# Driverless parcel vehicle for pedestrian streets

## Who needs it, and why
- City postal operators deliver in car-free centres, where vans may not enter.
- They need a small self-driving vehicle that people recognise as a little post van. It carries a locker with four doors, from which customers collect their own parcels.

## Load and duty
- 150 kg of parcels in four separately locked compartments. Each takes a box of 350 × 250 × 500 mm.
- No compartment opening lower than 500 mm above the ground.
- 7 km/h on the level; 4 h of running on a charge.
- Slopes of 10 %, steps of 30 mm, cobbles, rain and road spray.
- 80 mm of ground clearance, standing laden.
- Turns round in a street 3 m wide without reversing.

## Size and mass
- Passes a 900 mm gate.
- At most 1,700 mm long and 1,600 mm high.
- At most 175 kg empty, for the tail lifts in use.

## Safety
- Stops within 1 m from 7 km/h, laden, on the level.
- Emergency stop to ISO 13850, within reach at both ends and independent of the navigation computer.
- One person can roll a dead vehicle aside.

## Must fit
- Existing depot chargers: 48 V DC, up to 30 A.

## Volume and money
- 20 a year.
- Build cost: €35,000 each.
- Tools for the whole body: €30,000 in all.

## Maker
- A small vehicle workshop with a sheet-metal trade.
- No steel moulds or press tools.
- Two fitters do the final assembly.

The designer's answer:

## What the streets ask of the wheels

I allow 150 kg for the empty vehicle, so it weighs 300 kg laden, or 2,943 N. Rolling takes about 90 N and a 10 % slope 294 N. On 400 mm tyres that is 384 × 0.2 / 4 = 19 N m a wheel.

The locker's middle lies 155 mm behind mid-wheelbase, so the rear axle takes (400 + 155) / 800 = 69 % of the payload, and a rear wheel carries about 880 N. To lift it over a 30 mm step, with all four wheels pushing, takes 880 × 0.105 / 1.85 = 50 N m.

Rolling at 7 km/h costs 175 W, or about 235 W from the battery. Computer, brakes, displays and sensors add about 220 W. Four hours need 1.8 kWh, before 16 W of lamps and the converters' losses.

## Main choices

| Question | Option | At the brief's limits | Result |
|---|---|---|---|
| Locker | Between the wheels | 520 mm between tyres, openings too low | No |
| | Above them | 630 mm wide, floor at 560 | Chosen |
| Steering | Front axle only, same lock | Sweeps a 4.3 m circle | No |
| | Skid | Scrub 0.8 × 2,943 × 0.4 = 940 N m; drives give 500 | No |
| | Both axles | Up to 2.75 m | Chosen |
| Drive | Inboard motors | Two 144 mm drives leave 136 mm for each jointed shaft, which must also take 34° of steering | No |
| | Motor on each upright | Its leads must flex | Chosen |
| Frame, locker | Steel, two-thirds as thick | Some 47 kg heavier: about 197 kg | No |
| | Aluminium | About 150 kg | Chosen |
| Cab, nose | Injection moulding | Needs steel moulds | No |
| | Vacuum forming | One-sided tools, no steel | Chosen |

## Four corners that drive, steer and spring

**Drive.** A 1.4 N m motor through 19:1 gives about 25 N m after losses, against 19 needed. Its 80 N m peak covers the step, and the reducer is rated 110. The hub's double-row bearing sits only 15 mm inside the tyre's middle plane, so a laden wheel's weight loads it with 880 × 0.015 = 13 N m. A side force at the ground, 200 mm below, loads it more: 0.8 × 880 × 0.2 = 141 N m, for which the bearing has yet to be checked.

**Brakes.** Each motor shaft has a 2.5 N m spring-applied brake. Together they give 4 × 2.5 × 19 / 0.2 = 950 N, or 3.2 m/s². That is 0.6 m from 7 km/h, plus 0.2 m before they bite.

**Suspension.** Equal, parallel wishbones 180 mm long give 40 mm of travel each way. The damper stands on the upper one. At twice the rear wheel's load, the wishbone's 12 mm head sees 1,760 × 38 / 768 = 87 MPa before the notch where the head steps down, which has no fillet in the model yet. With one, its fatigue on cobbles has to be worked out. Springs are 39 N/mm in front and 46 behind, to suit the payload's place.

**Steering.** One servo an axle turns a bellcrank and two tie rods. At 30° of crank the wheels stand at 34° and 23°. Turning a standing rear wheel takes about 0.8 × 880 × 0.07 = 49 N m, so an axle asks some 98 N m of the servo at lock. A 100 N m kerb blow on the inner wheel puts 100 / 0.085 = 1.17 kN in its rod and, at a 122 mm lever, 143 N m on the servo. It gives 150 at peak, 54 continuously. The ends of a window in the 6 mm bulkhead are the hard stops, 2° past lock.

## A frame closed by its skins

A 60 × 40 × 3 keel runs from nose to tail, with 30 mm deck rails above. The battery bay joins them. Its walls are only 2 mm thick, so a welded belly pan and the two side panels carry the wheels' peak push of 4 × 80 / 0.2 = 1.6 kN up to the rails. Beside the hatchway a panel sees about 45 MPa. The price is that the vehicle mustn't be driven with a panel off.

The locker's floor, right wall and roof are one folded sheet, which leaves that side closed. Six M8 screws hold it to three cross tubes.

## Making twenty a year

| Pieces | Material | Process and what it asks |
|---|---|---|
| Keel, rails | 6061-T6 tube | Sawn, drilled, welded |
| Bulkheads, bay, panels, locker, doors | 5052-H32, 1.5 to 8 mm | Laser-cut, folded; pivot holes drilled in line after welding |
| Wishbones, uprights, bellcranks | 7075-T6 | Milled; one wishbone fits all eight places |
| Hubs, pivot sleeves | 42CrMo4 | Turned |
| Rotor shafts, end shields | C45 | Turned |
| Steering arms | S355 | Laser-cut flat, used either way up |
| Springs, anti-roll bars | Spring steel | Coiled; bent, then hardened |
| Cab, nose, wings, valance | ABS | Vacuum-formed and routed; needs draft and round corners |
| Grille, lamp pods, cleats, hoods | PA12 | Sintered, no tools |
| Panes | Hard-coated PC | Routed |
| Bumper | Foam | Two-part mould |

Motors, reducers, brakes, servos, dampers, wheels, battery, sensors, hinges and latches are bought. Two circuit boards are our own.

## Stopping without the computer

A two-channel safety controller alone closes the contactor, frees the torque and lifts the brakes. A button at each end, or the bumper's contact strip, drops all three until someone presses reset. The rear button sits 700 mm up on the locker's back: the tail panel below ends at 559, and ISO 13850 recommends at least 600. Inside, a folded guard on four studs keeps parcels off its contacts and lead. It stands 4 mm behind the doorway's edge, so the opening keeps its width. To push a dead vehicle, its key is turned to "push" and the reset button held. A standby battery then lifts the brakes, and about 90 N rolls it.

Doors lock without power. The squeezed seal presses on the latch with 27 N; at a friction of 0.3 its tongue needs 8 N, and the latch gives 40.

## Power and moving leads

The 48 V, 40 Ah pack stores 1.92 kWh. It feeds an 80 A fuse, an isolator, then the contactor. Each wheel's three leads leave the drive through a comb, bow freely to a cleat on the bay wall, and end in a plug. Two plugs under the floor, one of them on the rear stop button's lead and not in the model yet, and a coupler for the antennas join the locker, where tubes and ducts keep cables away from parcels.

## Building and reaching it

Weld, drill and coat the frame. Some cut sheet edges inside the locker are bare of any fold, and customers' hands pass them: grind these round, then paint the locker. Build the wheel drives on the bench. Then fit servos, wishbones, drives, bay units, battery, panels, locker, cab, nose and roof, and last the windows, doors and wheels. That two fitters manage this isn't shown: the lifts have to be worked out and a first build timed.

The battery slides out through the left hatch. The two cab windows, eight screws each with the display, are the hatches to computer and safety controller.

## Check against the brief

| Target | Verdict |
|---|---|
| 150 kg | To be tested; 90 kg on the locker's floor, 30 kg in each upper compartment. An even spread puts 37.5 kg there, so the shelves must be worked out for that |
| Four locked compartments, box 350 × 250 × 500 | Met: a latch on each door, opening 409 × 283 under the door stay's pin, about 600 deep |
| Openings above 500 | Met: 598, and about 590 at the rear when laden |
| 7 km/h | Met: the drives reach 11 |
| 4 h | On the level not shown: lamps and converter losses can use up the 5 % spare, so the full draw has to be added up, then tested. Missed on hilly rounds: they need a larger pack. Its size has to be worked out from their climbs, then its weight and whether the bay still holds it |
| 10 % slope | Met: 19 of 25 N m |
| 30 mm step, cobbles | To be tested; the step takes 50 of 80 N m, about 34 mm of travel left behind |
| Clearance 80 | Met: about 90 under the rear bulkheads |
| Turn in 3 m | Met: 2.75 |
| Gate 900 | Met: 770 over the camera pods |
| Length, height | Met: 1,495; about 1,440 standing empty |
| 175 kg | Estimated 150; to be weighed |
| Stop in 1 m | 0.8 calculated; to be tested |
| ISO 13850 | To be assessed; the rear button is 700 mm up, about 690 laden, and the standard recommends at least 600 |
| Rolled by one person | Met, for about 25 minutes of standby power |
| Charger | Voltage and current fit: 48 V, 30 A socket. Plug, pilot contact and the pack's charging voltage must still be matched to the depot's chargers |
| Rain and spray | To be tested |
| Cost and tools | Not costed; formed skins, sintered trim and shared wishbones serve them. Quotes are needed before release |

Weak spots that stay open:
- The servo has 5 % in hand against a kerb at lock, and steering at a standstill exceeds its continuous rating: it takes a stronger servo, or a time limit worked out from its heating.
- There is no steering brake. Unless the servo's gearbox proves able to hold the wheels after a stop, one must be added.
- Steering both axles the same way scrubs the tyres beyond about 10°, where the software must cap it.
- Tyres pass wings and nose by an estimated 8 to 9 mm when steered at full droop; if tolerances close that gap, the arches must grow.
- The scanner's window is narrow, so corner radars must watch the wheel tracks; their cover has yet to be mapped.

The model doesn't have the larger pack for hilly rounds: it keeps the 40 Ah one.

design.py (build123d, millimetres) builds the pieces and their assembly, and ends with product, the parts list, where each made piece names the folder of its shop programs. Its other words: bodies: what moves as one, the first standing still; joins: how the copies of a body hold; joints: a tree, each at 0 in the pose drawn; stops: copies that meet at the end of a range; loops: pins that close a linkage; couples: gears, screws, belts and cables; rolls: how it runs on the floor; springs: their two ends; cables: drawn only; order: each copy with the way it comes from, and how far; show: about six seconds of the product at work; along: threaded on before the wire is fixed; carries: the load of its use; yearly: how many are made in a year; spec: the ratings, loads, sizes and flows of such a product; drives: what moves each axis; tools: tool points with their payload. Part 1 of 5:

FILE: design.py
"""Postal delivery droid: four driven, steered and sprung wheels under a mock van cab and a four-door locker.

The nose points to -y and the doors lie at +x. Flat pieces lie in their own XY plane; round pieces stand on their own Z axis.
"""
import contextlib
import functools
import math

from build123d import *


def sin(a):
    return math.sin(math.radians(a))


def cos(a):
    return math.cos(math.radians(a))


def tan(a):
    return math.tan(math.radians(a))


def polar(r, *angles):
    return [(r * cos(a), r * sin(a)) for a in angles]


def pair(x, y):
    """A place and its mirror image across the middle."""
    return [(x, y), (-x, y)]


def grid(x, y):
    return pair(x, y) + pair(x, -y)


# ---------------------------------------------------------------- sizes
CLEAR = {3: 3.4, 4: 4.5, 5: 5.5, 6: 6.6, 8: 8.5, 10: 10.5, 12: 12.5}  # clearance drills
PITCH = {3: 0.5, 4: 0.7, 5: 0.8, 6: 1, 8: 1.25, 10: 1.5, 12: 1.75, 14: 2}
CLINCH = {4: (5.4, 7.9, 2)}  # self-clinching nut: hole, body, height
STANDOFF, WING_STANDOFF = {3: 4.2, 4: 7.1}, 18  # self-clinching standoff: hole; its length under wings and valance
RIVET_NUT = {5: (7, 9, 12), 8: (11, 13, 17)}  # countersunk rivet nut: hole, head, length
GROMMET, SMALL_GROMMET, CABLE_ROOM = 40, 20, 26  # panel holes; the last keeps metal clear of a cable that the plastic skin guides
GASKET, GASKET_GAP, SLIDING_HOLE = 3, 2, 5  # foam sheet, free and squeezed; an M4 hole that lets ABS grow in the sun
SHEET, THIN, WALL, CAB_WALL = 2, 1.5, 3, 4  # aluminium sheet, locker sheet, formed ABS

# Running gear
WHEELBASE, TRACK, TYRE_D, TYRE_W, BEAD_D, RIM_W = 800, 620, 400, 100, 202, 62  # tyre 4.00-8
AXLE_Z, WHEEL_PCD, WHEEL_PILOT = TYRE_D / 2, 100, 50  # four M10 bolts
LOCK, TRAVEL = 30, 40  # steering lock and wheel travel each way
PIVOT_X, KINGPIN_X, LOWER_Z, UPPER_Z = 65, 245, 115, 291
ARM_L, ARM_T, ARM_HALF, ARM_SLOT, ARM_CHEEK = KINGPIN_X - PIVOT_X, 22, 41.8, 15.1, 27  # wishbone
ARM_STEP, ARM_NECK, ARM_HEAD, ARM_HEAD_T = 142, 16, 21, 12  # its thinner head, which holds the ball joint
JOINT_D, JOINT_FLANGE, JOINT_TOP, JOINT_MOUTH, JOINT_RACE, JOINT_TILT = 30, (34, 2), 9.2, 25.4, 9, 18  # the kingpin's ball joints
CIRCLIPS = {25: (23.9, 1.3, 1.2), 30: (28.6, 1.6, 1.5)}  # DIN 471: groove, its width, thickness
ARM_SLOT_END, ARM_EYE, SWING = 118, 103, math.degrees(math.asin(TRAVEL / ARM_L))
BUSH_BORE, BUSH_D, BUSH_L, BUSH_FLANGE = 14, 16, 12, 22
ROD_END = (10.5, 28, 48, 29)  # M10: eye width, eye, length, thread
BALLS = {10: (14, 19.05), 12: (16, 22.23)}  # by bore: width, diameter
BALL_SPACER, TIE_SPACER, LINK_SPACER, SHIM, PIVOT_SHIM = 6, 12, 6, 1, 3  # shims are picked up to 0.8 thinner or thicker, to fill the gap as welded
DAMPER_TOP, DAMPER_BUSH, DAMPER_D, DAMPER_TUBE, DAMPER_COLLAR, DAMPER_SEAT, DAMPER_RING = (128, 487), 30, 28, 126, 28, 36, 48
SPRING_BORE, SPRING_PRELOAD, SPRING_COILS, SPRING_WIRE = 39, 27, {"front": 6.5, "rear": 7}, {"front": 7, "rear": 7.5}
SPRING_SEAT, SPRING_SPIGOT, RETAINER_RECESS = 54, 5, 3
# An anti-roll bar on each axle adds 35 N/mm at the wheel in roll: laden, the body leans 0.7 degrees at 0.1 g. With one wheel 40 higher than the other it bears 640 MPa.
ROLL_D, ROLL_Z, ROLL_BEND, ROLL_FLAT, ROLL_END = 14, 420, 35, 30, 14
ROLL_BUSH, ROLL_BUSH_X, ROLL_STRAP_T, ROLL_SCREWS = (24, 26), 98, 3, [(0, 25), (0, -25)]
STEER_ARM_T, STEER_TIP, STEER_SCREWS = 6, (-10, 125), [(51, 13), (51, -13)]  # from the kingpin
# At lock the wheels stand at 34 and 23 degrees, and the droid turns on a radius of 0.76 m. The inner tie rod then meets its arm at 43 degrees;
# on the hard stop (wheel at 37) it meets it at 39, and is 17 short of dead centre.
CRANK_Z, CRANK_T, CRANK_HUB, CRANK_HUB_D, CRANK_HALF, CRANK_PIN = 315, 12, 25, 40, 20, (45, 120)
SERVO_SHAFT, SERVO_PILOT, SERVO_BOLTS, SERVO_SHELF_T = 20, 50, grid(35, 35), 8  # 80 frame
SERVO_Z, SENSOR_Z, SENSOR_SCREWS = 341, 284, pair(38, 0)
TIE_Z, TIE_GAP, TIE_AF = 296, 30, 17
TIE_RUN = Vector(KINGPIN_X, 0) + Vector(STEER_TIP) - Vector(CRANK_PIN)
TIE_L, TIE_SLANT = TIE_RUN.length - 2 * TIE_GAP, math.degrees(math.atan2(TIE_RUN.Y, TIE_RUN.X))

# Wheel drive: stations along the axle, from the middle of the robot
UPRIGHT_X, UPRIGHT_T, UPRIGHT_D, UPRIGHT_HALF, EAR_IN, EAR_OUT, EAR_HALF, EAR_L = 280, 33, 92, 23, 51, 71, 15, 50
HUB_BORE, HUB_RACE_D, HUB_RACE_W, HUB_SHOULDER, SEAL_D, SEAL_LAND, SEAL_W = 25, 52, 20.6, 25, 47, 30, 7  # bearing 3205
HUB_FLANGE_D, HUB_FLANGE, HUB_FACE, HUB_L, HUB_SHAFT, HUB_RECESS = 120, 36, 46, 52, 16, 24
CLIP_GROOVE, CLIP_SLOT, CLIP_T = CIRCLIPS[HUB_BORE]
SHAFT_END = HUB_FLANGE + 0.5  # the reducer's shaft stands proud of the hub's recess, so that the cap's screw puts no thrust on it
RATIO, REDUCER_D, REDUCER_L, REDUCER_PILOT, REDUCER_SINK = 19, 80, 42, 40, 15
REDUCER_BOLTS, MOTOR_BOLTS = polar(34, 45, 135, 225, 315), polar(26, 45, 135, 225, 315)
MOTOR_X, HOUSING_D, HOUSING_L, HOUSING_WALL, STATOR_SEAT, LEAD_HOLE = UPRIGHT_X - REDUCER_L, 100, 47, 8, 16.5, 38
STATOR_D, STATOR_BORE, STACK, WINDING, ROTOR_BORE, ROTOR_L = 85, 63, 13, 5.5, 51, 17  # frameless motor 85 x 13
RACE_BORE, RACE_D, RACE_W, RACE_LIP = 12, 24, 6, 20  # bearing 6901
SHIELD_X, SHIELD_T, SHIELD_FLANGE, SHIELD_BOLTS = MOTOR_X - HOUSING_L - 6, 8, 6, polar(46, 45, 135, 225, 315)
BRAKE_D, BRAKE_L, BRAKE_BOLTS, COVER_BOLTS, ENCODER_BOLTS = 87, 36.3, polar(36, 90, 210, 330), polar(33, 30, 150, 270), polar(23, 90, 270)
COVER_D, COVER_L, KEY_W, KEY_L, KEY_SHAFT, KEY_SEATS = 93, 49, 4, 10, 11, (16.5, -54)  # DIN 6885 keys
WAVE_H, LEAD_BUSHES = 1, {10: (13, 8), 4: (7, 4)}  # working height of the wave washer; by cable, the hole and length of its bush
CAP_D, CAP_RIM, CAP_CROWN = 164, 16, 42  # hub cap, from the shaft's end

# Frame
DECK_Z, TUBE, HALF = 560, 30, 315  # top of the deck, its square tube, half of the body's width
RAIL_X, RAIL_REAR, LOCKER_BOLT_X = HALF - SHEET - TUBE / 2, 667, 240
KEEL_W, KEEL_H, KEEL_Z, KEEL_WALL = 60, 40, 130, 3
KEEL_VENT, KEEL_VENT_IN = 5, 40  # a hole under each end vents the keel while it is welded shut, and drains it
BULKHEAD_T, BULKHEAD_GAP, BULKHEAD_LOW, BULKHEAD_HALF = 6, 92, 100, 82
CROSS_Y = (WHEELBASE - BULKHEAD_GAP - TUBE) / 2 - BULKHEAD_T  # a cross tube backs the top edge of each inner bulkhead
CROSS_TUBES = (-CROSS_Y, CROSS_Y, 620)
TRUNK_WAY, WHEEL_WAY, LANES = (70, 490), (70, 420), [(0, 0), *polar(9, 0, 60, 120, 180, 240, 300)]  # where the harness passes; the cables' places there
PLATE_T, KEEL_PLATE_T, FRONT_PLATE_T, FRONT_PLATE_HALF, STAY_AT = 4, 8, 6, 186, (100, 440)
SERVO_WAY, LOW_WAY = (0, 500), (0, 238)  # through the bulkheads: the servo's leads; the angle sensor's and the charge socket's
CLEAT_Z, CLEAT_OUT, CLEAT_SCREWS, WHEEL_PLUG = 330, 40, pair(23, 0), (32, 22, 36)  # the cleats on the bay walls; the wheel sockets' thread, length and plug
COMB_L, COMB_R, LEAD_PITCH = 14, 87, 9  # a comb's length along its leads; on a wheel drive, its distance from the axle
WHEEL_GROOVES, MIDDLE_GROOVES = [(10, 0), (4, LEAD_PITCH), (4, -LEAD_PITCH)], [(4, -12), (4, -5), (6, 3), (6, 12)]  # diameter and place
COLLAR_X, GUIDE_Z, GUIDE_END, GUIDE_LEAD, GUIDE_PLAY = -185, 220, 304, (70, 12), 1  # the battery's collar, and its guides with their lead-in
BAY_HALF, BAY_LOW, BAY_FLANGE, BAY_FOOT, PAN_LIP = 150, KEEL_Z - KEEL_H / 2, 42, 26, 9.5
BATTERY, BATTERY_Z, BATTERY_FACE, BATTERY_RAIL_L, BATTERY_RAIL_Y, BATTERY_SCREWS = (428, 200, 152), 180, 215, 460, 70, pair(70, 366)
SHELF_Z, SHELF_BACK, SHELF_LIP = 343, -280, 36
HOOP, HOOP_X, HOOP_LOW, HOOP_BEND, HOOP_BOLTS, HOOP_TOP_X = 25, 255, 503, 75, pair(255, 518) + pair(255, 546), 120
HOOP_FACE = -(WHEELBASE + BULKHEAD_GAP) / 2
HOOP_TIES, FLOOR_GAP, FLOOR_WAY, NOSE_WAY = pair(HOOP_X, 1114), 3, (TRUNK_WAY[0], -540), (140, -560)  # where the hoop is bolted to the locker; the cab's floor
FLOOR_DRAINS, DRAIN_HOLE = pair(170, -660), 12
PANEL_LOW, PANEL_TOP, PANEL_SCREWS = 578, 1195, pair(HOOP_X, 620) + pair(HOOP_X, 1090)

# Lower body
FRONT, REAR = -385, 695  # ends of the locker and of the side panels
SHOULDER, WING_OUT, WING_LOW, WING_END, WING_CORNER, WING_ROLL, WING_DRAFT = 512, 19, 110, 135, 60, 14, 6
ARCH_R, ARCH_Z, SIDE_LOW = 230, 225, 105
ARCH_LEG = 216  # from the axle: behind the wings the side panels' arches end plumb, clear of a drooping tyre
PAINTED = WING_OUT + 0.06  # the face of wings and valance with its coat
FRONT_WING_SCREWS, REAR_WING_SCREWS = [(-368, 478), (-200, 440), (-172, 128)], [(172, 128), (200, 440), (655, 470), (660, 150)]
RAIL_SCREWS, TAIL_SCREWS = (-350, 0, 330, 630), [(678, 210), (678, 420)]
HATCH_HALF, HATCH_LOW, HATCH_TOP, HATCH_T, HATCH_SCREWS, KEY_SWITCH = 130, 165, 520, 3, pair(120, 200) + pair(120, 485), (0, 305)
SILL_W, SILL_H, SILL_SCREWS, SILL_ACCESS = 15, 60, pair(120, 132), 8.5
VALANCE_LOW, VALANCE_NOTCH, VALANCE_SCREWS, KEEL_SCREWS = 130, ((238, 306), (272, SHOULDER)), pair(269, 171) + pair(298, 450), pair(41, 168)
TAIL_LAMPS, TAIL_SONARS, TAIL_STOP, TAIL_CAMERA, TAIL_BOX, SOCKET_Z = pair(232, 440), pair(232, 513), (0, 700), (0, 448), pair(23, 404), 221
LAMP_HOOD, CAMERA_HOOD, HOOD_D, HOOD_L = [(0, 43), *pair(17, -35)], pair(25, 0), 38, 30  # the splash hoods' screws
REAR_PLATE, REAR_PLATE_AT, FRONT_PLATE, FRONT_PLATE_Z = (188, 118), (160, 228), (128, 46), 228
STOP_HOLE = 22.3  # 22 mm push button
TRIM_PIN, TRIM_PIN_L = 5, 2.5  # locating pins behind the bonded trim

# Nose
NOSE_Y, NOSE_TAPER, NOSE_R, NOSE_LOW, NOSE_ROLL, SEAM = -724, 9.5, 110, 150, 18, 2
CROWN, CROWN_HALF, FLANK_HALF = 625, 220, 280
NOSE_FALL, FLANK_DRAFT = 1.2, 2  # draft of shoulder and flank
NOSE_SCREWS = [(0, 538), *pair(111, 538), *pair(146, 423), *pair(178, 423)]
RADAR_Z, RADAR_TURNS, RADAR_SIDE, RADAR_AT = 423, (25, 46), (18, 52), 63  # screws round the corner and along the side
WINDOW, WINDOW_Z, SCANNER_SCREWS = (84, 108), 389, pair(58, 389)
GRILLE_LOW, GRILLE_PITCH, GRILLE_HALVES, GRILLE_BEAD, GRILLE_RIB = 284, 42, (154, 104), 9, 6.5
GRILLE_SCREWS, GRILLE_SEAT = pair(70, 0) + pair(42, 5 * GRILLE_PITCH), 5.5
LAMP_POD_PINS = [(-22, 16), (-22, -16)]
HEADLAMP, HEADLAMP_D, LAMP_POD_D, LAMP_POD_OUT, HORN_HOLES = (190, 505), 60, 86, 16, [(0, 588), *pair(28, 588)]
INDICATOR_TURN, INDICATOR_Z, INDICATOR, POSITION_LAMP, POSITION_LAMP_AT = 42, 228, (56, 38, 16), (46, 13), (0, -8)
INDICATOR_BEZEL = (82, 52, 4)
BUMPER_HALF, BUMPER_H, BUMPER_OUT, BUMPER_Z, BUMPER_BOLTS = 242, 46, 42, 174, pair(140, 174)

# Cab and roof
CAB_HALF, CAB_TAPER, CAB_LOW, CAB_TOP, LEAN, SCREEN_FOOT = 305, 8, 498, 1228, 15, (-662, 775)
CAB_CORNERS = [(650, 62), (712, 41), (774, 32), *[(z, 30) for z in range(836, 1271, 62)]]  # height and corner radius
CAB_SKIRT = [(460, -700, 85), (498, -700, 85), (536, -700, 85), (574, -700, 83), (612, -699.5, 75)]  # height, front and corner radius
PANE_X, PANE_LOW, PANE_SHOULDER, PANE_CROWN, PANE_HALVES, PANE_BORDER, PANE_FRAME_T = 133, 19, 357, 383, (80, 95), 20, 6  # up the slope
PANE_LAP, PANE_ROOM, PANE_LEDGE, PANE_STANDOFF = 7, 1.5, 1, SHEET + CAB_WALL + GASKET_GAP  # from the frame's inner edge to the pane's, its room to grow, and to the cab's
PANE_SCREWS = [(0, 6), *pair(97, 112), *pair(106, 316), (0, 396)]
LED_SIZE, LED_AT, LED_SCREWS = (160, 320, 14), 200, grid(60, 130)  # P10 module, 16 x 32
LED_DEEP, LED_LIP = 18, (50, 12)  # its carrier: behind the cab's wall; width and length of its lips
LOUVRES, LOUVRE_IN, LOUVRE_W = [(-112, 204), (-86, 183), (-60, 158), (-34, 132)], 66, 16  # place down the slope, outer end
LOUVRE_END, LOUVRE_MOUTH, RIB_PINS, EMBLEM_PINS, HANDLE_PINS = 13, 4.5, [(0, 80), (0, 360)], [(0, -30), (0, -70)], [(0, -20), (0, 55)]
FRONT_STOP, RESET_BUTTON, BROW_SCREWS = (0, 15), (208, -30), pair(182, 1190)
SIDE_CAMERA, SIDE_CAMERA_SCREWS, HANDLE_AT = (-505, 634), grid(35, 36), (-485, 797)
POD_AT, POD_BASE, POD_OUT, POD_SCREWS = (-483, 1163), (84, 66), 86, pair(20, 0)
BRIM_Y, BRIM_HALF, BRIM_LOW, BRIM_TOP = -572, 309, 1200, 1234
HAT_Y, HAT_TOP, HAT_HALF, HAT_TAPER, HAT_SLOPE = -512, 1302, 206, 12, 72
HAT_SCREWS, HAT_BRACKET = pair(157, 1247), 24
ROOF_POST_L = HAT_TOP - BRIM_TOP - SHEET
STEREO, STEREO_Y, STEREO_SCREWS = (175, 30, 33), -565, pair(70, -558)
LIDAR_D, LIDAR_Z, LIDAR_BASE, LIDAR_H, LIDAR_SCREWS, LIDAR_LEAD = 103, 1308, 24, 90, pair(30, 24), (0, 32)
POSTS, POST_L, LIDAR_CAP_D, LIDAR_CAP_H = polar(58, 30, 150, 270), 95, 140, 13

# Locker
ROOF, LIP = 1300, 13
MID_Y, MID_Z = (FRONT + REAR) / 2, (DECK_Z + ROOF) / 2
FRAME_X, HINGE_X, HINGE_YS, DOOR_ZS = 305.5, 309.25, (148, 685), (MID_Z - 178, MID_Z + 178)
DOOR_L, DOOR_H, DOOR_DEEP, DOOR_OPEN = 529, 352, 9, 92  # the length runs from the hinge's axis; past 95 degrees a front door would meet the one behind
DOOR_TAIL, DOORWAY = 1.5, (70 - DOOR_L, -50, 22 - DOOR_H / 2, DOOR_H / 2 - 22)  # from the hinge's axis
KNOB_AT, KNOB_D, KNOB_L = (-490, 14), 22, 22
KEY_AT, KEY_ROSE, KEY_BARREL, KEY_FLATS, KEY_CORE, KEY_THROW, KEY_PIN = (KNOB_AT[0], 131), 30, 16, 18, 14, 5, 4  # the key cylinder
DOOR_SEAL_T, DOOR_SEAL_W, STIFFENER_DEEP, STIFFENER_W = 11, 12, 18, 25
STAY_PIVOT, STAY_PIN, STAY_W, LUG_Z, LUG_L, LUG_T = (-7, -110), (-23, -250), 17, 151, 240, 8  # on the door and on the frame, from the hinge's axis
SHOULDER_SCREW = (8, 16, 6, 11, 13, 5.5)  # ISO 7379: shoulder and its length, thread and its length, head and its height
FRICTION_WASHER, STAY_SPRING = (8.4, 16, 1.6), (12, 1.4, 3, 14.5)  # the spring's outside, wire, coils and free length: 35 N, which holds the open door with 1.5 N m
STUD_D, LEAF_STUDS, STRIKE_STUDS = 4, [(-13, z) for z in (-135, -45, 45, 135)], pair(9, 34)  # flush clinch studs under the door's paint
STRIKE_W, STRIKE_T, TONGUE, LATCH_PLAY = 32, 3, (10, 12), 0.6
HINGE_L, HINGE_SCREWS, LOCK_SCREWS, BOLT_X, BOLT_LIFT = 300, [(-26, z) for z in (-120, 0, 120)], [(KNOB_AT[0], 34), (KNOB_AT[0], 52)], 287, 10
SCREEN_Z, SCREEN_BEZEL, SCREEN_BODY, SCREEN_GLASS, SCREEN_DEEP, VESA = 1136, (305, 215), (285, 195), (235, 145), 38, grid(50, 50)  # VESA 100
SCREEN_COVER, LOCK_BOARD_Z = (160, 962, 1262), 998
STOP_GUARD, STOP_STUDS, STOP_LEAD = (36, DECK_Z + 3, 722, 54), pair(46.5, 620) + pair(46.5, 700), (TAIL_STOP[0], REAR - 34)  # half of the guard's web, its foot, top and depth; where the lead goes down
GNSS_Y, AERIAL_Y = 580, 41
PLUG_AT, RISER_D, RISER_WALL, RISER_LOW, RISER_THREAD = (-110, 676), 24, 3, DECK_Z - 6, 12  # the locker's plug screws into a tube, M20 x 1.5
DUCT_W, DUCT_H, DUCT_WAY, DUCT_ACCESS, CONDUIT, CONDUIT_X, CONDUIT_BEND, LOCK_LEAD_Z = 50, 32, (0, 1282), 36, 20, 288, 60, 88
VEHICLE_PLUGS = dict(zip(("24 V", "front angle", "front servo", "front drive", "pilot", "computer", "lamps", "key", "rear angle", "rear servo", "rear drive", "contactor", "brakes", "tail"),
                         [(16 * k - 48, y) for y in (-36, 36) for k in range(7)]), safety=(55, 0))
LOCK_PLUGS = {"supply": (46, 0), "screen": (0, 22), **{k + 1: (-40, 12 * k - 18) for k in range(4)}}
VEHICLE_BOARD, VEHICLE_BOARD_AT, LOCK_BOARD, BOARD_T, BOARD_INSET, BOARD_CORNER = (130, 90), (-190, 0), (110, 60), 1.6, 5, 3

# Bought electrical units: length, width, height, and their places on the power shelf or the cab panel
SHELF_UNITS = {"Motor drive": ((140, 90, 32), [(10, -90), (10, 90)]), "Fuse holder": ((60, 30, 28), [(160, 0)]),
               "Contactor": ((50, 45, 55), [(65, 0)]), "Power distributor": ((100, 45, 35), [(-45, 0)]), "Converter 24 V": ((100, 70, 32), [(-160, -98)]),
               "Converter 12 V": ((100, 70, 32), [(-160, 98)]), "Fuse block": ((80, 36, 30), [(155, 50)]), "Brake module": ((80, 36, 30), [(155, 100)]),
               "Standby battery": ((80, 66, 44), [(155, -85)])}
BUS_ROWS, BUS_PITCH = {"live": 1, "switched": 0, "minus": -1}, 14  # the distributor's three rows of six studs
FUSE_WAYS = {name: 7 * k - 35 for k, name in enumerate(("Converter 24 V", "computer", "standby charger", "standby feed", "board", "safety", "brakes", "Converter 12 V", "lamps", "tail", "locker"))}
CAB_UNITS = {"Computer": ((220, 140, 60), [(0, 720)]), "Router": ((100, 80, 32), [(-150, 940)]), "Ethernet switch": ((100, 80, 32), [(150, 940)]),
             "Lamp module": ((120, 60, 30), [(0, 860)]), "Speaker": ((70, 70, 34), [(0, 960)]), "Safety controller": ((110, 60, 32), [(130, 1045)]),
             "Display driver": ((110, 60, 32), [(-130, 1045)])}
EAR = 7  # from a unit's end to its screw


# ---------------------------------------------------------------- features
def block(x0, x1, y0, y1, z0, z1, mode=Mode.ADD):
    with Locations(((x0 + x1) / 2, (y0 + y1) / 2, (z0 + z1) / 2)):
        Box(abs(x1 - x0), abs(y1 - y0), abs(z1 - z0), mode=mode)


def boss(d, z0, z1, at=((0, 0),), mode=Mode.ADD):
    with Locations(*[(x, y, (z0 + z1) / 2) for x, y in at]):
        Cylinder(d / 2, abs(z1 - z0), mode=mode)


def bore(d, z0, z1, at=((0, 0),)):
    boss(d, z0, z1, at, Mode.SUBTRACT)


def trim_pins(places):
    pin = turned([(0, -TRIM_PIN_L), (TRIM_PIN / 2 - 0.5, -TRIM_PIN_L), (TRIM_PIN / 2, 0.5 - TRIM_PIN_L), (TRIM_PIN / 2, 1), (0, 1)])
    with Locations(*places):
        add(pin)


def trim_sockets(places):
    """Long trim is set by loose pins, pushed through from inside until its adhesive has cured."""
    bore(CLEAR[TRIM_PIN], 0, TRIM_PIN_L, places)


def facing(point, normal, across=None):
    """A place whose z axis is the normal."""
    return Location(Plane(origin=point, x_dir=across, z_dir=normal))


def drill(d, depth, places, above=0.0):
    """Holes that go into the face under each place."""
    with Locations(*[at * Pos(0, 0, above) for at in places]):
        Cylinder(d / 2, depth + above, align=(Align.CENTER, Align.CENTER, Align.MAX), mode=Mode.SUBTRACT)


def blind(d, depth, places):
    """Blind holes that end in the drill's point."""
    with Locations(*places):
        add(drill_point(d, depth), mode=Mode.SUBTRACT)


@functools.cache
def drill_point(d, depth):
    """A tapped hole: the thread at its major diameter, then the tap drill three pitches deeper."""
    core, deep = (d - PITCH[d]) / 2, depth + 3 * PITCH[d]
    return turned([(0, 0), (d / 2, 0), (d / 2, -depth), (core, -depth), (core, -deep), (0, -deep - core / tan(59))])


def outline(corners, inset=0.0, plane=Plane.XY):
    """A sketch through corners (x, y) or (x, y, radius), counter-clockwise, drawn in by inset."""
    points, radii = [], []
    for before, corner, after in zip(corners[-1:] + corners[:-1], corners, corners[1:] + corners[:1]):
        a, b = (Vector(corner[:2]) - Vector(before[:2])).normalized(), (Vector(after[:2]) - Vector(corner[:2])).normalized()
        points.append(Vector(corner[:2]) + Vector(-a.Y - b.Y, a.X + b.X) * (inset / (1 + a.dot(b))))
        radii.append(corner[2] - inset * math.copysign(1, a.cross(b).Z) if len(corner) > 2 else 0)
    with BuildSketch(plane) as sketch:
        Polygon(*points, align=None)
        for point, radius in zip(points, radii):
            if radius > 0:
                fillet(sketch.vertices().sort_by_distance(point)[0], radius)
    return sketch.sketch


def rectangle(x0, x1, y0, y1, r=0):
    return [(x0, y0, r), (x1, y0, r), (x1, y1, r), (x0, y1, r)]


def centred(size, at=(0, 0), r=0):
    return rectangle(at[0] - size[0] / 2, at[0] + size[0] / 2, at[1] - size[1] / 2, at[1] + size[1] / 2, r)


def both_sides(half):
    """A whole outline from its right half, listed from the bottom up."""
    return [*half, *[(-x, *rest) for x, *rest in half[::-1] if x]]


def pad(corners, z0, z1, mode=Mode.ADD):
    extrude(outline(corners, plane=Plane.XY.offset(z0)), z1 - z0, dir=(0, 0, 1), mode=mode)


def pocket(corners, z0, z1):
    pad(corners, z0, z1, Mode.SUBTRACT)


def turned(profile):
    """A solid of revolution about Z from corners (radius, z)."""
    with BuildPart() as part:
        with BuildSketch(Plane.XZ) as sketch:
            Polygon(*[corner[:2] for corner in profile], align=None)
            for corner in profile:
                if len(corner) > 2:
                    fillet(sketch.vertices().sort_by_distance(corner[:2])[0], corner[2])
        revolve(axis=Axis.Z)
    return part.part


def flange(t, start, end, *legs):
    """Folds a sheet that lies on z = 0 to t upward, at a radius of t, from its edge start-end (metal on the left). Legs: (angle, flat length); a negative angle folds back."""
    along = Vector(end) - Vector(start)
    with BuildSketch(Plane((*start, 0), Vector(along.Y, -along.X).normalized(), -along.normalized())) as section:
        point, heading = Vector(0, 0), 0
        for angle, flat in legs:
            radii = (2 * t, t) if angle > 0 else (-t, -2 * t)
            centre = point + Vector(-sin(heading), cos(heading)) * radii[0]
            rim = [[centre + Vector(sin(a), -cos(a)) * r for a in (heading, heading + angle / 2, heading + angle)] for r in radii]
            heading += angle
            run = Vector(cos(heading), sin(heading)) * flat
            with BuildLine():
                ThreePointArc(*rim[0])
                Polyline(rim[0][2], rim[0][2] + run, rim[1][2] + run, rim[1][2])
                ThreePointArc(*rim[1][::-1])
                Line(rim[1][0], rim[0][0])
            make_face()
            point = rim[0][2] + run
    extrude(section.sketch, along.length, dir=along.normalized())


def tray(t, x0, x1, y0, y1, height, sides="SENW", gap=1):
    """A sheet with square flanges up on the named sides; the sizes are outside sizes."""
    x0, x1, y0, y1 = x0 + 2 * t * ("W" in sides), x1 - 2 * t * ("E" in sides), y0 + 2 * t * ("S" in sides), y1 - 2 * t * ("N" in sides)
    block(x0, x1, y0, y1, 0, t)
    s, e, n, w = (gap * (side in sides) for side in "SENW")
    edges = {"S": ((x0 + w, y0), (x1 - e, y0)), "E": ((x1, y0 + s), (x1, y1 - n)), "N": ((x1 - e, y1), (x0 + w, y1)), "W": ((x0, y1 - n), (x0, y0 + s))}
    for side in sides:
        flange(t, *edges[side], (90, height - 2 * t))


def tube(w, h, wall, length):
    """A length of rectangular tube along Z, about its middle."""
    with BuildPart() as part:
        with BuildSketch():
            Rectangle(w, h)
            Rectangle(w - 2 * wall, h - 2 * wall, mode=Mode.SUBTRACT)
        extrude(amount=length / 2, both=True)
    return part.part


def rivet_nut_seats(d, places):
    hole, head, _ = RIVET_NUT[d]
    with Locations(*places):
        CounterSinkHole(hole / 2, head / 2, depth=4, counter_sink_angle=90)


def ears(units):
    """The screw places of bought units."""
    return [(x + side * (size[0] / 2 + EAR), y) for size, places in units.values() for x, y in places for side in (1, -1)]


def board_holes(size, at=(0, 0)):
    return [(at[0] + x, at[1] + y) for x, y in grid(size[0] / 2 - BOARD_INSET, size[1] / 2 - BOARD_INSET)]


# ---------------------------------------------------------------- frame
KEEL_ENDS = (NOSE_Y + WALL + FRONT_PLATE_T, REAR - SHEET - KEEL_PLATE_T)
CROSS_L, STAY_L = 2 * RAIL_X - TUBE, HOOP_FACE - BULKHEAD_T - KEEL_ENDS[0]
RAIL_SEATS = [facing((0, TUBE / 2, y - (FRONT + RAIL_REAR) / 2), (0, 1, 0)) for y in RAIL_SCREWS]
CROSS_SEATS = [facing((0, TUBE / 2, z), (0, 1, 0)) for z in (LOCKER_BOLT_X, -LOCKER_BOLT_X)]
KEEL_VENTS = [facing((0, KEEL_H / 2, end * ((KEEL_ENDS[1] - KEEL_ENDS[0]) / 2 - KEEL_VENT_IN)), (0, 1, 0)) for end in (1, -1)]
KEEL_WAY = centred((KEEL_W + 0.6, KEEL_H + 0.4), (0, KEEL_Z - 0.2))  # it rests on the keel's top


def make_keel():
    with BuildPart() as keel:
        add(tube(KEEL_W, KEEL_H, KEEL_WALL, KEEL_ENDS[1] - KEEL_ENDS[0]))
        drill(KEEL_VENT, KEEL_WALL, KEEL_VENTS)
    return keel.part


def make_deck_rail():
    with BuildPart() as rail:
        add(tube(TUBE, TUBE, SHEET, RAIL_REAR - FRONT))
        rivet_nut_seats(5, RAIL_SEATS)
    return rail.part


def make_cross_tube():
    with BuildPart() as cross:
        add(tube(TUBE, TUBE, SHEET, CROSS_L))
        rivet_nut_seats(8, CROSS_SEATS)
    return cross.part


def make_nose_stay():
    with BuildPart() as stay:
        add(tube(TUBE, TUBE, SHEET, STAY_L))
    return stay.part


def make_battery_rail():
    with BuildPart() as rail:
        add(tube(TUBE, TUBE, SHEET, BATTERY_RAIL_L))
    return rail.part


PIVOTS = pair(PIVOT_X, LOWER_Z) + pair(PIVOT_X, UPPER_Z)
ROLL_BUSHES = pair(ROLL_BUSH_X, ROLL_Z)
ROLL_BOLTS = [(x + u, z + v) for x, z in ROLL_BUSHES for u, v in ROLL_SCREWS]


def make_bulkhead():
    """Carries the wishbone pivots and the dampers. The ends of its window are the steering's hard stops, 2 degrees past the lock."""
    stop = (BULKHEAD_GAP / 2 + BULKHEAD_T) * tan(LOCK + 2) + CRANK_HALF / cos(LOCK + 2)
    low, top = CRANK_Z + CRANK_T - CRANK_HUB - 3, CRANK_Z + CRANK_T + 3
    with BuildPart() as plate:
        pad(both_sides([(BULKHEAD_HALF, BULKHEAD_LOW, 10), (BULKHEAD_HALF, 310, 60), (150, 470, 30), (CROSS_L / 2, 496), (CROSS_L / 2, DECK_Z)]), 0, BULKHEAD_T)
        pocket(KEEL_WAY, 0, BULKHEAD_T)
        pocket(both_sides([(24, low, 3), (24, CRANK_Z - 3, 3), (stop, CRANK_Z - 3, 3), (stop, top, 3)]), 0, BULKHEAD_T)
        bore(90, 0, BULKHEAD_T, [(0, 410)])
        bore(40, 0, BULKHEAD_T, pair(34, 190) + pair(195, 520))  # these only save weight
        bore(GROMMET, 0, BULKHEAD_T, [*pair(*TRUNK_WAY), SERVO_WAY, LOW_WAY])
        bore(CLEAR[10], 0, BULKHEAD_T, PIVOTS)
        bore(CLEAR[12], 0, BULKHEAD_T, pair(*DAMPER_TOP))
        bore(CLEAR[8], 0, BULKHEAD_T, HOOP_BOLTS + ROLL_BOLTS)
    return plate.part


def make_servo_shelf():
    with BuildPart() as shelf:
        pad(centred((110, BULKHEAD_GAP)), -SERVO_SHELF_T, 0)
        bore(SERVO_PILOT + 0.4, -SERVO_SHELF_T, 0)
        bore(6, -SERVO_SHELF_T, 0, SERVO_BOLTS)
    return shelf.part


def make_sensor_shelf():
    with BuildPart() as shelf:
        pad(centred((94, BULKHEAD_GAP)), 0, PLATE_T)
        bore(30, 0, PLATE_T)
        bore(4, 0, PLATE_T, SENSOR_SCREWS)
    return shelf.part


def make_front_plate():
    """Stands on the keel's end behind the nose, and carries bumper, nose and scanner."""
    t, wide = FRONT_PLATE_T, FRONT_PLATE_HALF
    with BuildPart() as plate:
        pad(both_sides([(45, KEEL_Z - 26, 6), (70, NOSE_LOW + 4, 10), (wide - 26, NOSE_LOW + 4, 8), (wide - 26, 380, 20), (wide, 405, 10), (wide, 445, 10), (130, 470, 10), (130, 552, 10)]), 0, t)
        pocket(centred((WINDOW[0] + 2, WINDOW[1] + 2), (0, WINDOW_Z), 4), 0, t)
        pocket(rectangle(-125, 125, 205, 305, 20), 0, t)
        pocket(rectangle(-90, 90, 472, 520, 15), 0, t)
        bore(5, 0, t, NOSE_SCREWS)
        bore(4, 0, t, SCANNER_SCREWS)
        bore(CLEAR[6], 0, t, BUMPER_BOLTS)
        bore(CABLE_ROOM, 0, t, [(0, BUMPER_Z)])
    return plate.part


def make_keel_plate():
    with BuildPart() as plate:
        pad(rectangle(-54, 54, KEEL_Z - 26, 182, 8), 0, KEEL_PLATE_T)
        bore(6, 0, KEEL_PLATE_T, KEEL_SCREWS)
    return plate.part


CLEATS, MIDDLE_CLEAT = pair(WHEEL_WAY[0], CLEAT_Z), (0, CLEAT_Z)
CLEAT_NUTS = [(x + u, z) for x, z in [*CLEATS, MIDDLE_CLEAT] for u, _ in CLEAT_SCREWS]


def make_bay_wall():
    """One wall of the battery bay; its flanges carry the side panels, the hatches and the belly pan."""
    t, half, low, keel, rail = SHEET, HALF - 3 * SHEET, BAY_LOW + 2 * SHEET, KEEL_W / 2 + 0.3, DECK_Z - TUBE
    with BuildPart() as wall:
        pad(both_sides([(keel, KEEL_Z + KEEL_H / 2), (keel, low), (half, low), (half, rail), (CROSS_L / 2, rail), (CROSS_L / 2, DECK_Z)]), 0, t)
        flange(t, (half, low + 4), (half, rail - 2), (90, BAY_FLANGE - 2 * t))
        flange(t, (-half, rail - 2), (-half, low + 4), (90, BAY_FLANGE - 2 * t))
        flange(t, (keel + 2, low), (half - 4, low), (90, BAY_FOOT - 2 * t))
        flange(t, (4 - half, low), (-keel - 2, low), (90, BAY_FOOT - 2 * t))
        bore(GROMMET, 0, t, pair(*TRUNK_WAY))
        bore(WHEEL_PLUG[0] + 0.3, 0, t, pair(*WHEEL_WAY))
        bore(CLINCH[4][0], 0, t, CLEAT_NUTS)
        drill(CLINCH[4][0], t, [facing((side * (HALF - t), z, BAY_HALF - y), (side, 0, 0)) for y, z in HATCH_SCREWS + SILL_SCREWS if y > 0 for side in (1, -1)])
    return wall.part


def comb(grooves, depth):
    """Leads that run along Y snap into it from above. The cable ties that stop them on both sides of it are left out"""
    with BuildPart() as part:
        pad(centred((36, COMB_L), r=2), -depth, 7)
        for d, x in grooves:
            drill(d, COMB_L, [facing((x, COMB_L / 2, 0), (0, 1, 0))])
            block(x - 0.4 * d, x + 0.4 * d, -COMB_L, COMB_L, 0, 7, Mode.SUBTRACT)
    return part.part


def wall_cleat(grooves):
    teeth = comb(grooves, CLEAT_OUT)
    with BuildPart() as cleat:
        pad(centred((2 * CLEAT_SCREWS[0][0] + 12, COMB_L), r=4), 0, 4)
        with Locations((0, 0, CLEAT_OUT)):
            add(teeth)
        bore(CLEAR[4], 0, 4, CLEAT_SCREWS)
    return cleat.part


def make_lead_cleat():
    """Takes the pull of a wheel's three leads."""
    return wall_cleat(WHEEL_GROOVES)


def make_middle_cleat():
    """Holds the angle sensor's lead and, behind, the charge socket's pilot and cores."""
    return wall_cleat(MIDDLE_GROOVES)


def make_battery_collar():
    """Holds the battery's far end down. Its sides stand back from the guides, so that the pack can't butt on them."""
    half, top, low = BATTERY[1] / 2 + 3 * GUIDE_PLAY, BATTERY_Z + BATTERY[2] + 2 * GUIDE_PLAY, BATTERY_Z + 60
    with BuildPart() as collar:
        pad(rectangle(SHEET - BAY_HALF, BAY_HALF - SHEET, low, SHELF_Z), 0, PLATE_T)
        pocket(rectangle(-half, half, low - 10, top, 4), 0, PLATE_T)
    return collar.part


def make_battery_guide():
    """Welded along a bay wall. Its mouth is wider than the hatchway, and leads the pack on into the collar."""
    edge, wall = BATTERY[1] / 2 + GUIDE_PLAY, BAY_HALF - SHEET
    with BuildPart() as guide:
        pad([(COLLAR_X, edge, 3), (GUIDE_END - GUIDE_LEAD[0], edge, 80), (GUIDE_END, edge + GUIDE_LEAD[1], 3), (GUIDE_END, wall), (COLLAR_X, wall)], -PLATE_T / 2, PLATE_T / 2)
    return guide.part


def make_belly_pan():
    """The frame's shear floor, TIG-welded to the keel and the bay walls. Its lips butt under their flanges, which hand the keel's push on to the side panels."""
    with BuildPart() as pan:
        tray(SHEET, SHEET - HALF, HALF - SHEET, -BAY_HALF, BAY_HALF, PAN_LIP, "EW")
        bore(8, 0, SHEET, grid(270, 90))  # drains
    return pan.part


def make_power_shelf():
    with BuildPart() as shelf:
        tray(SHEET, SHELF_BACK, BATTERY_FACE, SHEET - BAY_HALF, BAY_HALF - SHEET, SHELF_LIP, "SEN")
        bore(CLINCH[4][0], 0, SHEET, ears(SHELF_UNITS))
        bore(STANDOFF[3], 0, SHEET, board_holes(VEHICLE_BOARD, VEHICLE_BOARD_AT))
        drill(CLINCH[4][0], SHEET, [facing((BATTERY_FACE, y, z - SHELF_Z), (1, 0, 0)) for y, z in BATTERY_SCREWS])
    return shelf.part


HOOP_TOP = BRIM_TOP - SHEET - HOOP / 2
HOOP_SEATS, HOOP_FOOT_SEATS = ([facing((x, z, HOOP / 2), (0, 0, 1)) for x, z in places] for places in (PANEL_SCREWS, HOOP_BOLTS))
HOOP_TOP_SEATS = [facing((x, HOOP_TOP + HOOP / 2, 0), (0, 1, 0)) for x in (HOOP_TOP_X, -HOOP_TOP_X)]
HOOP_TIE_SEATS = [facing((x, z, -HOOP / 2), (0, 0, -1)) for x, z in HOOP_TIES]


def make_hoop():
    with BuildPart() as hoop:
        with BuildLine() as path:
            FilletPolyline((HOOP_X, HOOP_LOW), (HOOP_X, HOOP_TOP), (-HOOP_X, HOOP_TOP), (-HOOP_X, HOOP_LOW), radius=HOOP_BEND)
        with BuildSketch(Plane((HOOP_X, HOOP_LOW, 0), (1, 0, 0), (0, 1, 0))):
            Rectangle(HOOP, HOOP)
            Rectangle(HOOP - 2 * SHEET, HOOP - 2 * SHEET, mode=Mode.SUBTRACT)
        sweep(path=path.wire())
        rivet_nut_seats(8, HOOP_FOOT_SEATS + HOOP_TIE_SEATS)
        rivet_nut_seats(5, HOOP_SEATS + HOOP_TOP_SEATS)
    return hoop.part


# ---------------------------------------------------------------- suspension and steering
ARM_OUTLINE = [(ARM_L + ARM_HEAD, ARM_HEAD, ARM_HEAD - 0.5), (ARM_L - 5, ARM_HEAD, 20), (ARM_L - 26, ARM_NECK, 20), (ARM_STEP - 2, ARM_NECK, 12), (ARM_SLOT_END + 2, ARM_CHEEK, 10), (86, ARM_CHEEK, 20),
               (16, ARM_HALF, 10), (-13, ARM_HALF, 2), (-13, 25, 2), (13, 25, 20), (70, ARM_SLOT, 20), (ARM_SLOT_END, ARM_SLOT, 6.5)]
ARM_OUTLINE += [(x, -y, r) for x, y, r in ARM_OUTLINE[::-1]]
SLEEVE_L, SLEEVE_R, DAMPER_SPAN = BULKHEAD_GAP - 2 * PIVOT_SHIM, BUSH_BORE / 2 - 0.03, BULKHEAD_GAP - 2 * SHIM
SLEEVE = [(CLEAR[10] / 2, 0), (SLEEVE_R - 0.5, 0), (SLEEVE_R, 0.5), (SLEEVE_R, SLEEVE_L - 0.5), (SLEEVE_R - 0.5, SLEEVE_L), (CLEAR[10] / 2, SLEEVE_L)]
UPRIGHT_OUTLINE = both_sides([(UPRIGHT_HALF, -EAR_OUT, 4), (UPRIGHT_HALF + 4, -EAR_IN, 20), (UPRIGHT_D / 2, -26, 30), (UPRIGHT_D / 2, 26, 30), (UPRIGHT_HALF + 4, EAR_IN, 20), (UPRIGHT_HALF, EAR_OUT, 4)])
EAR_OUTLINES = [rectangle(-EAR_HALF, EAR_HALF, EAR_IN, EAR_OUT, 2), rectangle(-EAR_HALF, EAR_HALF, -EAR_OUT, -EAR_IN, 2)]
KINGPIN_HOLES = [facing((0, side * EAR_OUT, KINGPIN_X - UPRIGHT_X), (0, side, 0)) for side in (1, -1)]
STEER_HOLES, STEER_THREAD = [facing((y, EAR_OUT, KINGPIN_X + x - UPRIGHT_X), (0, 1, 0)) for x, y in STEER_SCREWS], 16
CRANK_OUTLINE = both_sides([(CRANK_HALF, -CRANK_HALF, CRANK_HALF - 0.5), (CRANK_HALF, CRANK_PIN[1] - 26, 12), (CRANK_PIN[0] + 14, CRANK_PIN[1] - 9, 12), (CRANK_PIN[0] + 14, CRANK_PIN[1] + 14, 12)])
CRANK_HUB_OUTLINE = centred((CRANK_HUB_D, CRANK_HUB_D), r=CRANK_HALF - 0.5)
CRANK_KEY, HUB_KEY = (6, SERVO_SHAFT / 2 + 2.8), (5, HUB_SHAFT / 2 + 2.3)  # DIN 6885: width, and depth from the axis
TIE_THREAD = 22
LINK_X, LINK_Y, LINK_L = PIVOT_X + ARM_EYE, ARM_CHEEK + LINK_SPACER + BALLS[10][0] / 2, ROLL_Z - UPPER_Z - 2 * TIE_GAP
ROLL_TIP = (0.4 * ROLL_D, 1.96 * ROLL_D)  # the bar's hammered ends: thickness, width
ROLL_X, ROLL_Y = LINK_X + BALLS[10][0] / 2 + LINK_SPACER + ROLL_TIP[0] / 2, BULKHEAD_GAP / 2 + BULKHEAD_T + ROLL_BUSH[1] / 2
ROLL_LEG = ROLL_Y + LINK_Y + ROLL_END


def make_wishbone():
    """Upper and lower are the same piece. It swings about its Y axis; the damper's eye stands in its slot, and the ball joint is pressed into its head."""
    seat, half = JOINT_D / 2, ARM_HEAD_T / 2
    with BuildPart() as arm:
        pad(ARM_OUTLINE, -ARM_T / 2, ARM_T / 2)
        for side in (1, -1):
            block(ARM_STEP, ARM_L + ARM_HALF, -ARM_HALF, ARM_HALF, side * half, side * ARM_T, Mode.SUBTRACT)
        with Locations((ARM_L, 0)):
            add(turned([(0, -half), (seat + 0.5, -half), (seat, 0.5 - half), (seat, half), (0, half)]), mode=Mode.SUBTRACT)
        drill(BUSH_D, 2 * ARM_HALF, [facing((0, ARM_HALF, 0), (0, 1, 0))])
        drill(CLEAR[10], 2 * ARM_CHEEK, [facing((ARM_EYE, ARM_CHEEK, 0), (0, 1, 0))])
    return arm.part


def make_pivot_sleeve():
    """Tempered steel, clamped between two hardened shims; the wishbone's bushes run on its plating with 0.04 of play.

    The 8.8 bolt is tightened to 50 N m. Its 26 kN put 580 MPa on the sleeve's ends, which yield at 900, and under 125 MPa on the bulkheads,
    and leave 0.24 of the 0.4 of end float.
    """
    with BuildPart() as sleeve:
        add(turned(SLEEVE))
    return sleeve.part


def make_upright():
    """Holds the hub bearing and the reducer; its two ears take the kingpin bolts."""
    with BuildPart() as upright:
        pad(UPRIGHT_OUTLINE, 0, UPRIGHT_T)
        for ear in EAR_OUTLINES:
            pad(ear, -EAR_L, 0)
        add(turned([(0, 0), (HUB_RACE_D / 2 + 0.5, 0), (HUB_RACE_D / 2, 0.5), (HUB_RACE_D / 2, HUB_SHOULDER), (SEAL_D / 2, HUB_SHOULDER), (SEAL_D / 2, UPRIGHT_T - 0.5), (SEAL_D / 2 + 0.5, UPRIGHT_T), (0, UPRIGHT_T)]), mode=Mode.SUBTRACT)
        with Locations(*[(x, y, UPRIGHT_T) for x, y in REDUCER_BOLTS]):
            CounterBoreHole(CLEAR[6] / 2, 5.5, REDUCER_SINK, UPRIGHT_T)
        drill(12, EAR_OUT - EAR_IN, KINGPIN_HOLES)
        blind(8, STEER_THREAD, STEER_HOLES)
    return upright.part

def make_steering_arm():
    """Lies on the upright's upper ear, either way up."""
    x, y = STEER_TIP
    with BuildPart() as arm:
        pad([(-12, -15, 11), (22, -15, 10), (36, -25, 10), (63, -25, 8), (63, 25, 8), (20, 25, 15), (x + 12, y + 14, 11), (x - 15, y + 14, 11), (-12, 25, 40)], 0, STEER_ARM_T)
        bore(CLEAR[12], 0, STEER_ARM_T)
        bore(CLEAR[10], 0, STEER_ARM_T, [STEER_TIP])
        bore(CLEAR[8], 0, STEER_ARM_T, STEER_SCREWS)
    return arm.part


def make_bellcrank():
    with BuildPart() as crank:
        pad(CRANK_OUTLINE, -CRANK_T, 0)
        pad(CRANK_HUB_OUTLINE, -CRANK_HUB, -CRANK_T)
        add(turned([(0, 0), (SERVO_SHAFT / 2 + 0.5, 0), (SERVO_SHAFT / 2, -0.5), (SERVO_SHAFT / 2, -CRANK_HUB), (0, -CRANK_HUB)]), mode=Mode.SUBTRACT)
        block(0, CRANK_KEY[1], -CRANK_KEY[0] / 2, CRANK_KEY[0] / 2, -CRANK_HUB, 0, Mode.SUBTRACT)
        bore(CLEAR[10], -CRANK_T, 0, pair(*CRANK_PIN))
    return crank.part


def hexagon_rod(length):
    with BuildPart() as rod:
        with BuildSketch():
            RegularPolygon(TIE_AF / 2, 6, major_radius=False)
        extrude(amount=length / 2, both=True)
        blind(10, TIE_THREAD, [Pos(0, 0, length / 2), Rot(180, 0, 0) * Pos(0, 0, length / 2)])
    return rod.part


def make_tie_rod():
    return hexagon_rod(TIE_L)


def make_drop_link():
    return hexagon_rod(LINK_L)


def make_roll_bar():
    """It twists along its X axis; each leg ends in a flat eye for a drop link."""
    flat = ROLL_FLAT - ROLL_LEG
    neck = flat + 1.2 * ROLL_D
    with BuildPart() as bar:
        with BuildLine() as path:
            FilletPolyline((ROLL_X, neck), (ROLL_X, 0), (-ROLL_X, 0), (-ROLL_X, neck), radius=ROLL_BEND)
        with BuildSketch(Plane((ROLL_X, neck, 0), (1, 0, 0), (0, 1, 0))):
            Circle(ROLL_D / 2)
        sweep(path=path.wire())
        for x in (ROLL_X, -ROLL_X):
            with BuildSketch(Plane((x, neck, 0), (1, 0, 0), (0, 1, 0))):
                Circle(ROLL_D / 2)
            with BuildSketch(Plane((x, flat, 0), (1, 0, 0), (0, 1, 0))):
                Rectangle(*ROLL_TIP)
            loft()
            block(x - ROLL_TIP[0] / 2, x + ROLL_TIP[0] / 2, -ROLL_LEG, flat, -ROLL_TIP[1] / 2, ROLL_TIP[1] / 2)
            drill(CLEAR[10], ROLL_D, [facing((x + ROLL_D / 2, ROLL_END - ROLL_LEG, 0), (1, 0, 0))])
    return bar.part


def damper_length(swing):
    """From eye to eye, with the wishbones swung up by that angle."""
    return math.dist(DAMPER_TOP, (PIVOT_X + ARM_EYE * cos(swing), UPPER_Z + ARM_EYE * sin(swing)))


DAMPER_L = damper_length(0)
BUMP, DROOP = DAMPER_L - damper_length(SWING), damper_length(-SWING) - DAMPER_L
SPRING_L = DAMPER_L - DAMPER_SEAT - DAMPER_RING


def make_coil_spring(axle="front"):
    """The room that it takes when fitted"""
    with BuildPart() as spring:
        boss(SPRING_BORE + 2 * SPRING_WIRE[axle], 0, SPRING_L)
        bore(SPRING_BORE, 0, SPRING_L)
    return spring.part


def make_rear_coil_spring():
    return make_coil_spring("rear")


# ---------------------------------------------------------------- wheel drive
GROOVE_Z = HUB_SHOULDER - HUB_RACE_W
HUB_NECK = [(HUB_BORE / 2 - 0.5, 0), (HUB_BORE / 2 + 0.005, 0.5), (HUB_BORE / 2 + 0.005, HUB_SHOULDER), (SEAL_LAND / 2 - 0.6, HUB_SHOULDER), (SEAL_LAND / 2, HUB_SHOULDER + 1.6),
            (SEAL_LAND / 2, HUB_FLANGE - 1), (SEAL_LAND / 2 + 1, HUB_FLANGE), (HUB_FLANGE_D / 2 - 0.5, HUB_FLANGE), (HUB_FLANGE_D / 2, HUB_FLANGE + 0.5)]
HUB_NOSE = [(HUB_FLANGE_D / 2, HUB_FACE - 0.5), (HUB_FLANGE_D / 2 - 0.5, HUB_FACE), (WHEEL_PILOT / 2 - 0.05, HUB_FACE), (WHEEL_PILOT / 2 - 0.05, HUB_L - 1), (WHEEL_PILOT / 2 - 1.05, HUB_L)]
HUB_INSIDE = [(HUB_RECESS / 2 + 0.5, HUB_L), (HUB_RECESS / 2, HUB_L - 0.5), (HUB_RECESS / 2, HUB_FLANGE), (HUB_SHAFT / 2, HUB_FLANGE), (HUB_SHAFT / 2, 0.5), (HUB_SHAFT / 2 + 0.5, 0)]
WHEEL_BOLTS = polar(WHEEL_PCD / 2, 0, 90, 180, 270)
HOUSING_FRONT = [(REDUCER_PILOT / 2 - 0.52, 2), (REDUCER_PILOT / 2 - 0.02, 1.5), (REDUCER_PILOT / 2 - 0.02, 0), (HOUSING_D / 2 - 1, 0), (HOUSING_D / 2, -1)]
HOUSING_BACK = [(HOUSING_D / 2, 0.5 - HOUSING_L), (HOUSING_D / 2 - 0.5, -HOUSING_L)]
HOUSING_INSIDE = [(STATOR_D / 2 + 0.525, -HOUSING_L), (STATOR_D / 2 + 0.025, 0.5 - HOUSING_L), (STATOR_D / 2 + 0.025, -STATOR_SEAT), (STATOR_D / 2 - 1.2, -STATOR_SEAT), (STATOR_D / 2 - 1.2, -HOUSING_WALL),
                  (RACE_D / 2 + 0.3, -HOUSING_WALL), (RACE_D / 2, 0.3 - HOUSING_WALL), (RACE_D / 2, RACE_W + WAVE_H - HOUSING_WALL), (RACE_LIP / 2, RACE_W + WAVE_H - HOUSING_WALL), (RACE_LIP / 2, 2)]
SHIELD_HOLES, SHIELD_THREAD = [facing((x, y, -HOUSING_L), (0, 0, -1)) for x, y in SHIELD_BOLTS], 9
SHIELD_OUTSIDE = [(STATOR_D / 2 - 0.5, SHIELD_T), (STATOR_D / 2, SHIELD_T - 0.5), (STATOR_D / 2, SHIELD_FLANGE), (HOUSING_D / 2, SHIELD_FLANGE), (HOUSING_D / 2, 0)]
SHIELD_INSIDE = [(RACE_D / 2 + 0.3, SHIELD_T), (RACE_D / 2, SHIELD_T - 0.3), (RACE_D / 2, SHIELD_T - RACE_W), (RACE_LIP / 2, SHIELD_T - RACE_W), (RACE_LIP / 2, 0)]
SHIELD_SINK = (6, 3.2)
ROTOR_Z, SHAFT_SPAN = HOUSING_WALL - STATOR_SEAT + 2, MOTOR_X - HOUSING_WALL - SHIELD_X - SHIELD_T
SEAT_R, KEYED_R, ROTOR_R = RACE_BORE / 2 + 0.005, KEY_SHAFT / 2 - 0.01, ROTOR_BORE / 2 - 0.015
SHAFT_FRONT = [(KEYED_R - 0.5, 23), (KEYED_R, 22.5), (KEYED_R, 8.5), (SEAT_R, 7.5), (SEAT_R, 0), (7.5, 0), (7.5, ROTOR_Z), (ROTOR_R - 0.5, ROTOR_Z), (ROTOR_R, ROTOR_Z - 0.5), (ROTOR_R, ROTOR_Z - ROTOR_L), (27.5, ROTOR_Z - ROTOR_L)]
SHAFT_BACK = [(3.49, -89), (3.99, -88.5), (3.99, -64), (KEYED_R - 0.5, -64), (KEYED_R, -63.5), (KEYED_R, -SHAFT_SPAN - 7.5), (SEAT_R, -SHAFT_SPAN - 6.5), (SEAT_R, -SHAFT_SPAN), (7.5, -SHAFT_SPAN), (7.5, ROTOR_Z - ROTOR_L - 2), (27.5, ROTOR_Z - ROTOR_L - 2)]
KEY_FLOOR = KEY_SHAFT / 2 - 2.5
LEADS_Z = BRAKE_L + 5  # where the encoder's and the brake's leads leave the cover
LEAD_YS = (LEAD_PITCH, -LEAD_PITCH)
MOTOR_LEAD, COVER_LEADS = facing((HOUSING_D / 2, 0, -LEAD_HOLE), (1, 0, 0)), [facing((-COVER_D / 2, y, LEADS_Z), (-1, 0, 0)) for y in LEAD_YS]


def make_hub():
    with BuildPart() as hub:
        add(turned(HUB_NECK + HUB_NOSE + HUB_INSIDE))
        add(turned([(CLIP_GROOVE / 2, GROOVE_Z - CLIP_SLOT), (HUB_BORE, GROOVE_Z - CLIP_SLOT), (HUB_BORE, GROOVE_Z), (CLIP_GROOVE / 2, GROOVE_Z)]), mode=Mode.SUBTRACT)
        block(0, HUB_KEY[1], -HUB_KEY[0] / 2, HUB_KEY[0] / 2, 0, HUB_FLANGE, Mode.SUBTRACT)
        bore(10, HUB_FLANGE, HUB_FACE, WHEEL_BOLTS)
        bore(12, HUB_FLANGE, HUB_FACE, REDUCER_BOLTS)  # the reducer's screws go in through these
    return hub.part


def make_motor_housing():
    with BuildPart() as housing:
        add(turned(HOUSING_FRONT + HOUSING_BACK + HOUSING_INSIDE))
        bore(CLEAR[5], -HOUSING_WALL, 0, MOTOR_BOLTS)
        blind(3, SHIELD_THREAD, SHIELD_HOLES)
        drill(LEAD_BUSHES[10][0], 10, [MOTOR_LEAD])
    return housing.part


def make_end_shield():
    """Steel, since the brake's disc rubs on its back."""
    with BuildPart() as shield:
        add(turned(SHIELD_OUTSIDE + SHIELD_INSIDE[::-1]))
        bore(CLEAR[3], 0, SHIELD_T, SHIELD_BOLTS)
        bore(SHIELD_SINK[0], 0, SHIELD_SINK[1], SHIELD_BOLTS)
        bore(4, 0, SHIELD_T, BRAKE_BOLTS)
    return shield.part


def make_rotor_shaft():
    with BuildPart() as shaft:
        add(turned([(0, SHAFT_FRONT[0][1]), *SHAFT_FRONT, *SHAFT_BACK[::-1], (0, SHAFT_BACK[0][1])]))
        with BuildSketch(Plane((0, KEY_FLOOR, 0), (0, 0, 1), (0, 1, 0))):
            with Locations(*[(z, 0) for z in KEY_SEATS]):
                SlotOverall(KEY_L, KEY_W)
        extrude(amount=KEY_W, mode=Mode.SUBTRACT)
    return shaft.part


def make_brake_cover():
    """Its three bosses seat on the brake, and so set the squeeze of its gasket. Two cheeks guard the drive's leads, and carry the comb that takes their pull."""
    teeth, level, root, tip = comb(WHEEL_GROOVES, 10), SHIELD_X - MOTOR_X + LEAD_HOLE, 4 - COVER_D / 2, -COMB_R - COMB_L / 2
    cheek = [(root, GASKET + 2), (root, COVER_L - 6), (root - 20, COVER_L - 6, 10), (tip, level + 10), (tip, level - 7), (tip + COMB_L + 4, level - 7, 5), (root - 14, GASKET + 2, 5)]
    with BuildPart() as cover:
        add(turned([(COVER_D / 2 - 2, GASKET_GAP), (COVER_D / 2, GASKET_GAP), (COVER_D / 2, COVER_L, 5), (0, COVER_L), (0, COVER_L - 2.5), (COVER_D / 2 - 2, COVER_L - 2.5, 3)]))
        boss(10, BRAKE_L, COVER_L - 1, COVER_BOLTS)
        bore(CLEAR[4], BRAKE_L, COVER_L, COVER_BOLTS)
        block(-COVER_D / 2, LEAD_BUSHES[4][1] - COVER_D / 2, -LEAD_PITCH - 6, LEAD_PITCH + 6, BRAKE_L + 0.3, LEADS_Z + 5.5)
        for side in (1, -1):
            extrude(outline(cheek, plane=Plane.XZ.offset(side * (LEAD_PITCH + 7))), 2, both=True)
        with Locations(facing((-COMB_R, 0, level), (0, 0, -1), (0, 1, 0))):
            add(teeth)
        drill(LEAD_BUSHES[4][0], 8, COVER_LEADS)
    return cover.part


def make_cover_gasket():
    """Self-adhesive; it also closes the end shield's counterbores."""
    with BuildPart() as gasket:
        boss(HOUSING_D, 0, GASKET)
        bore(BRAKE_D - 5, 0, GASKET)
    return gasket.part
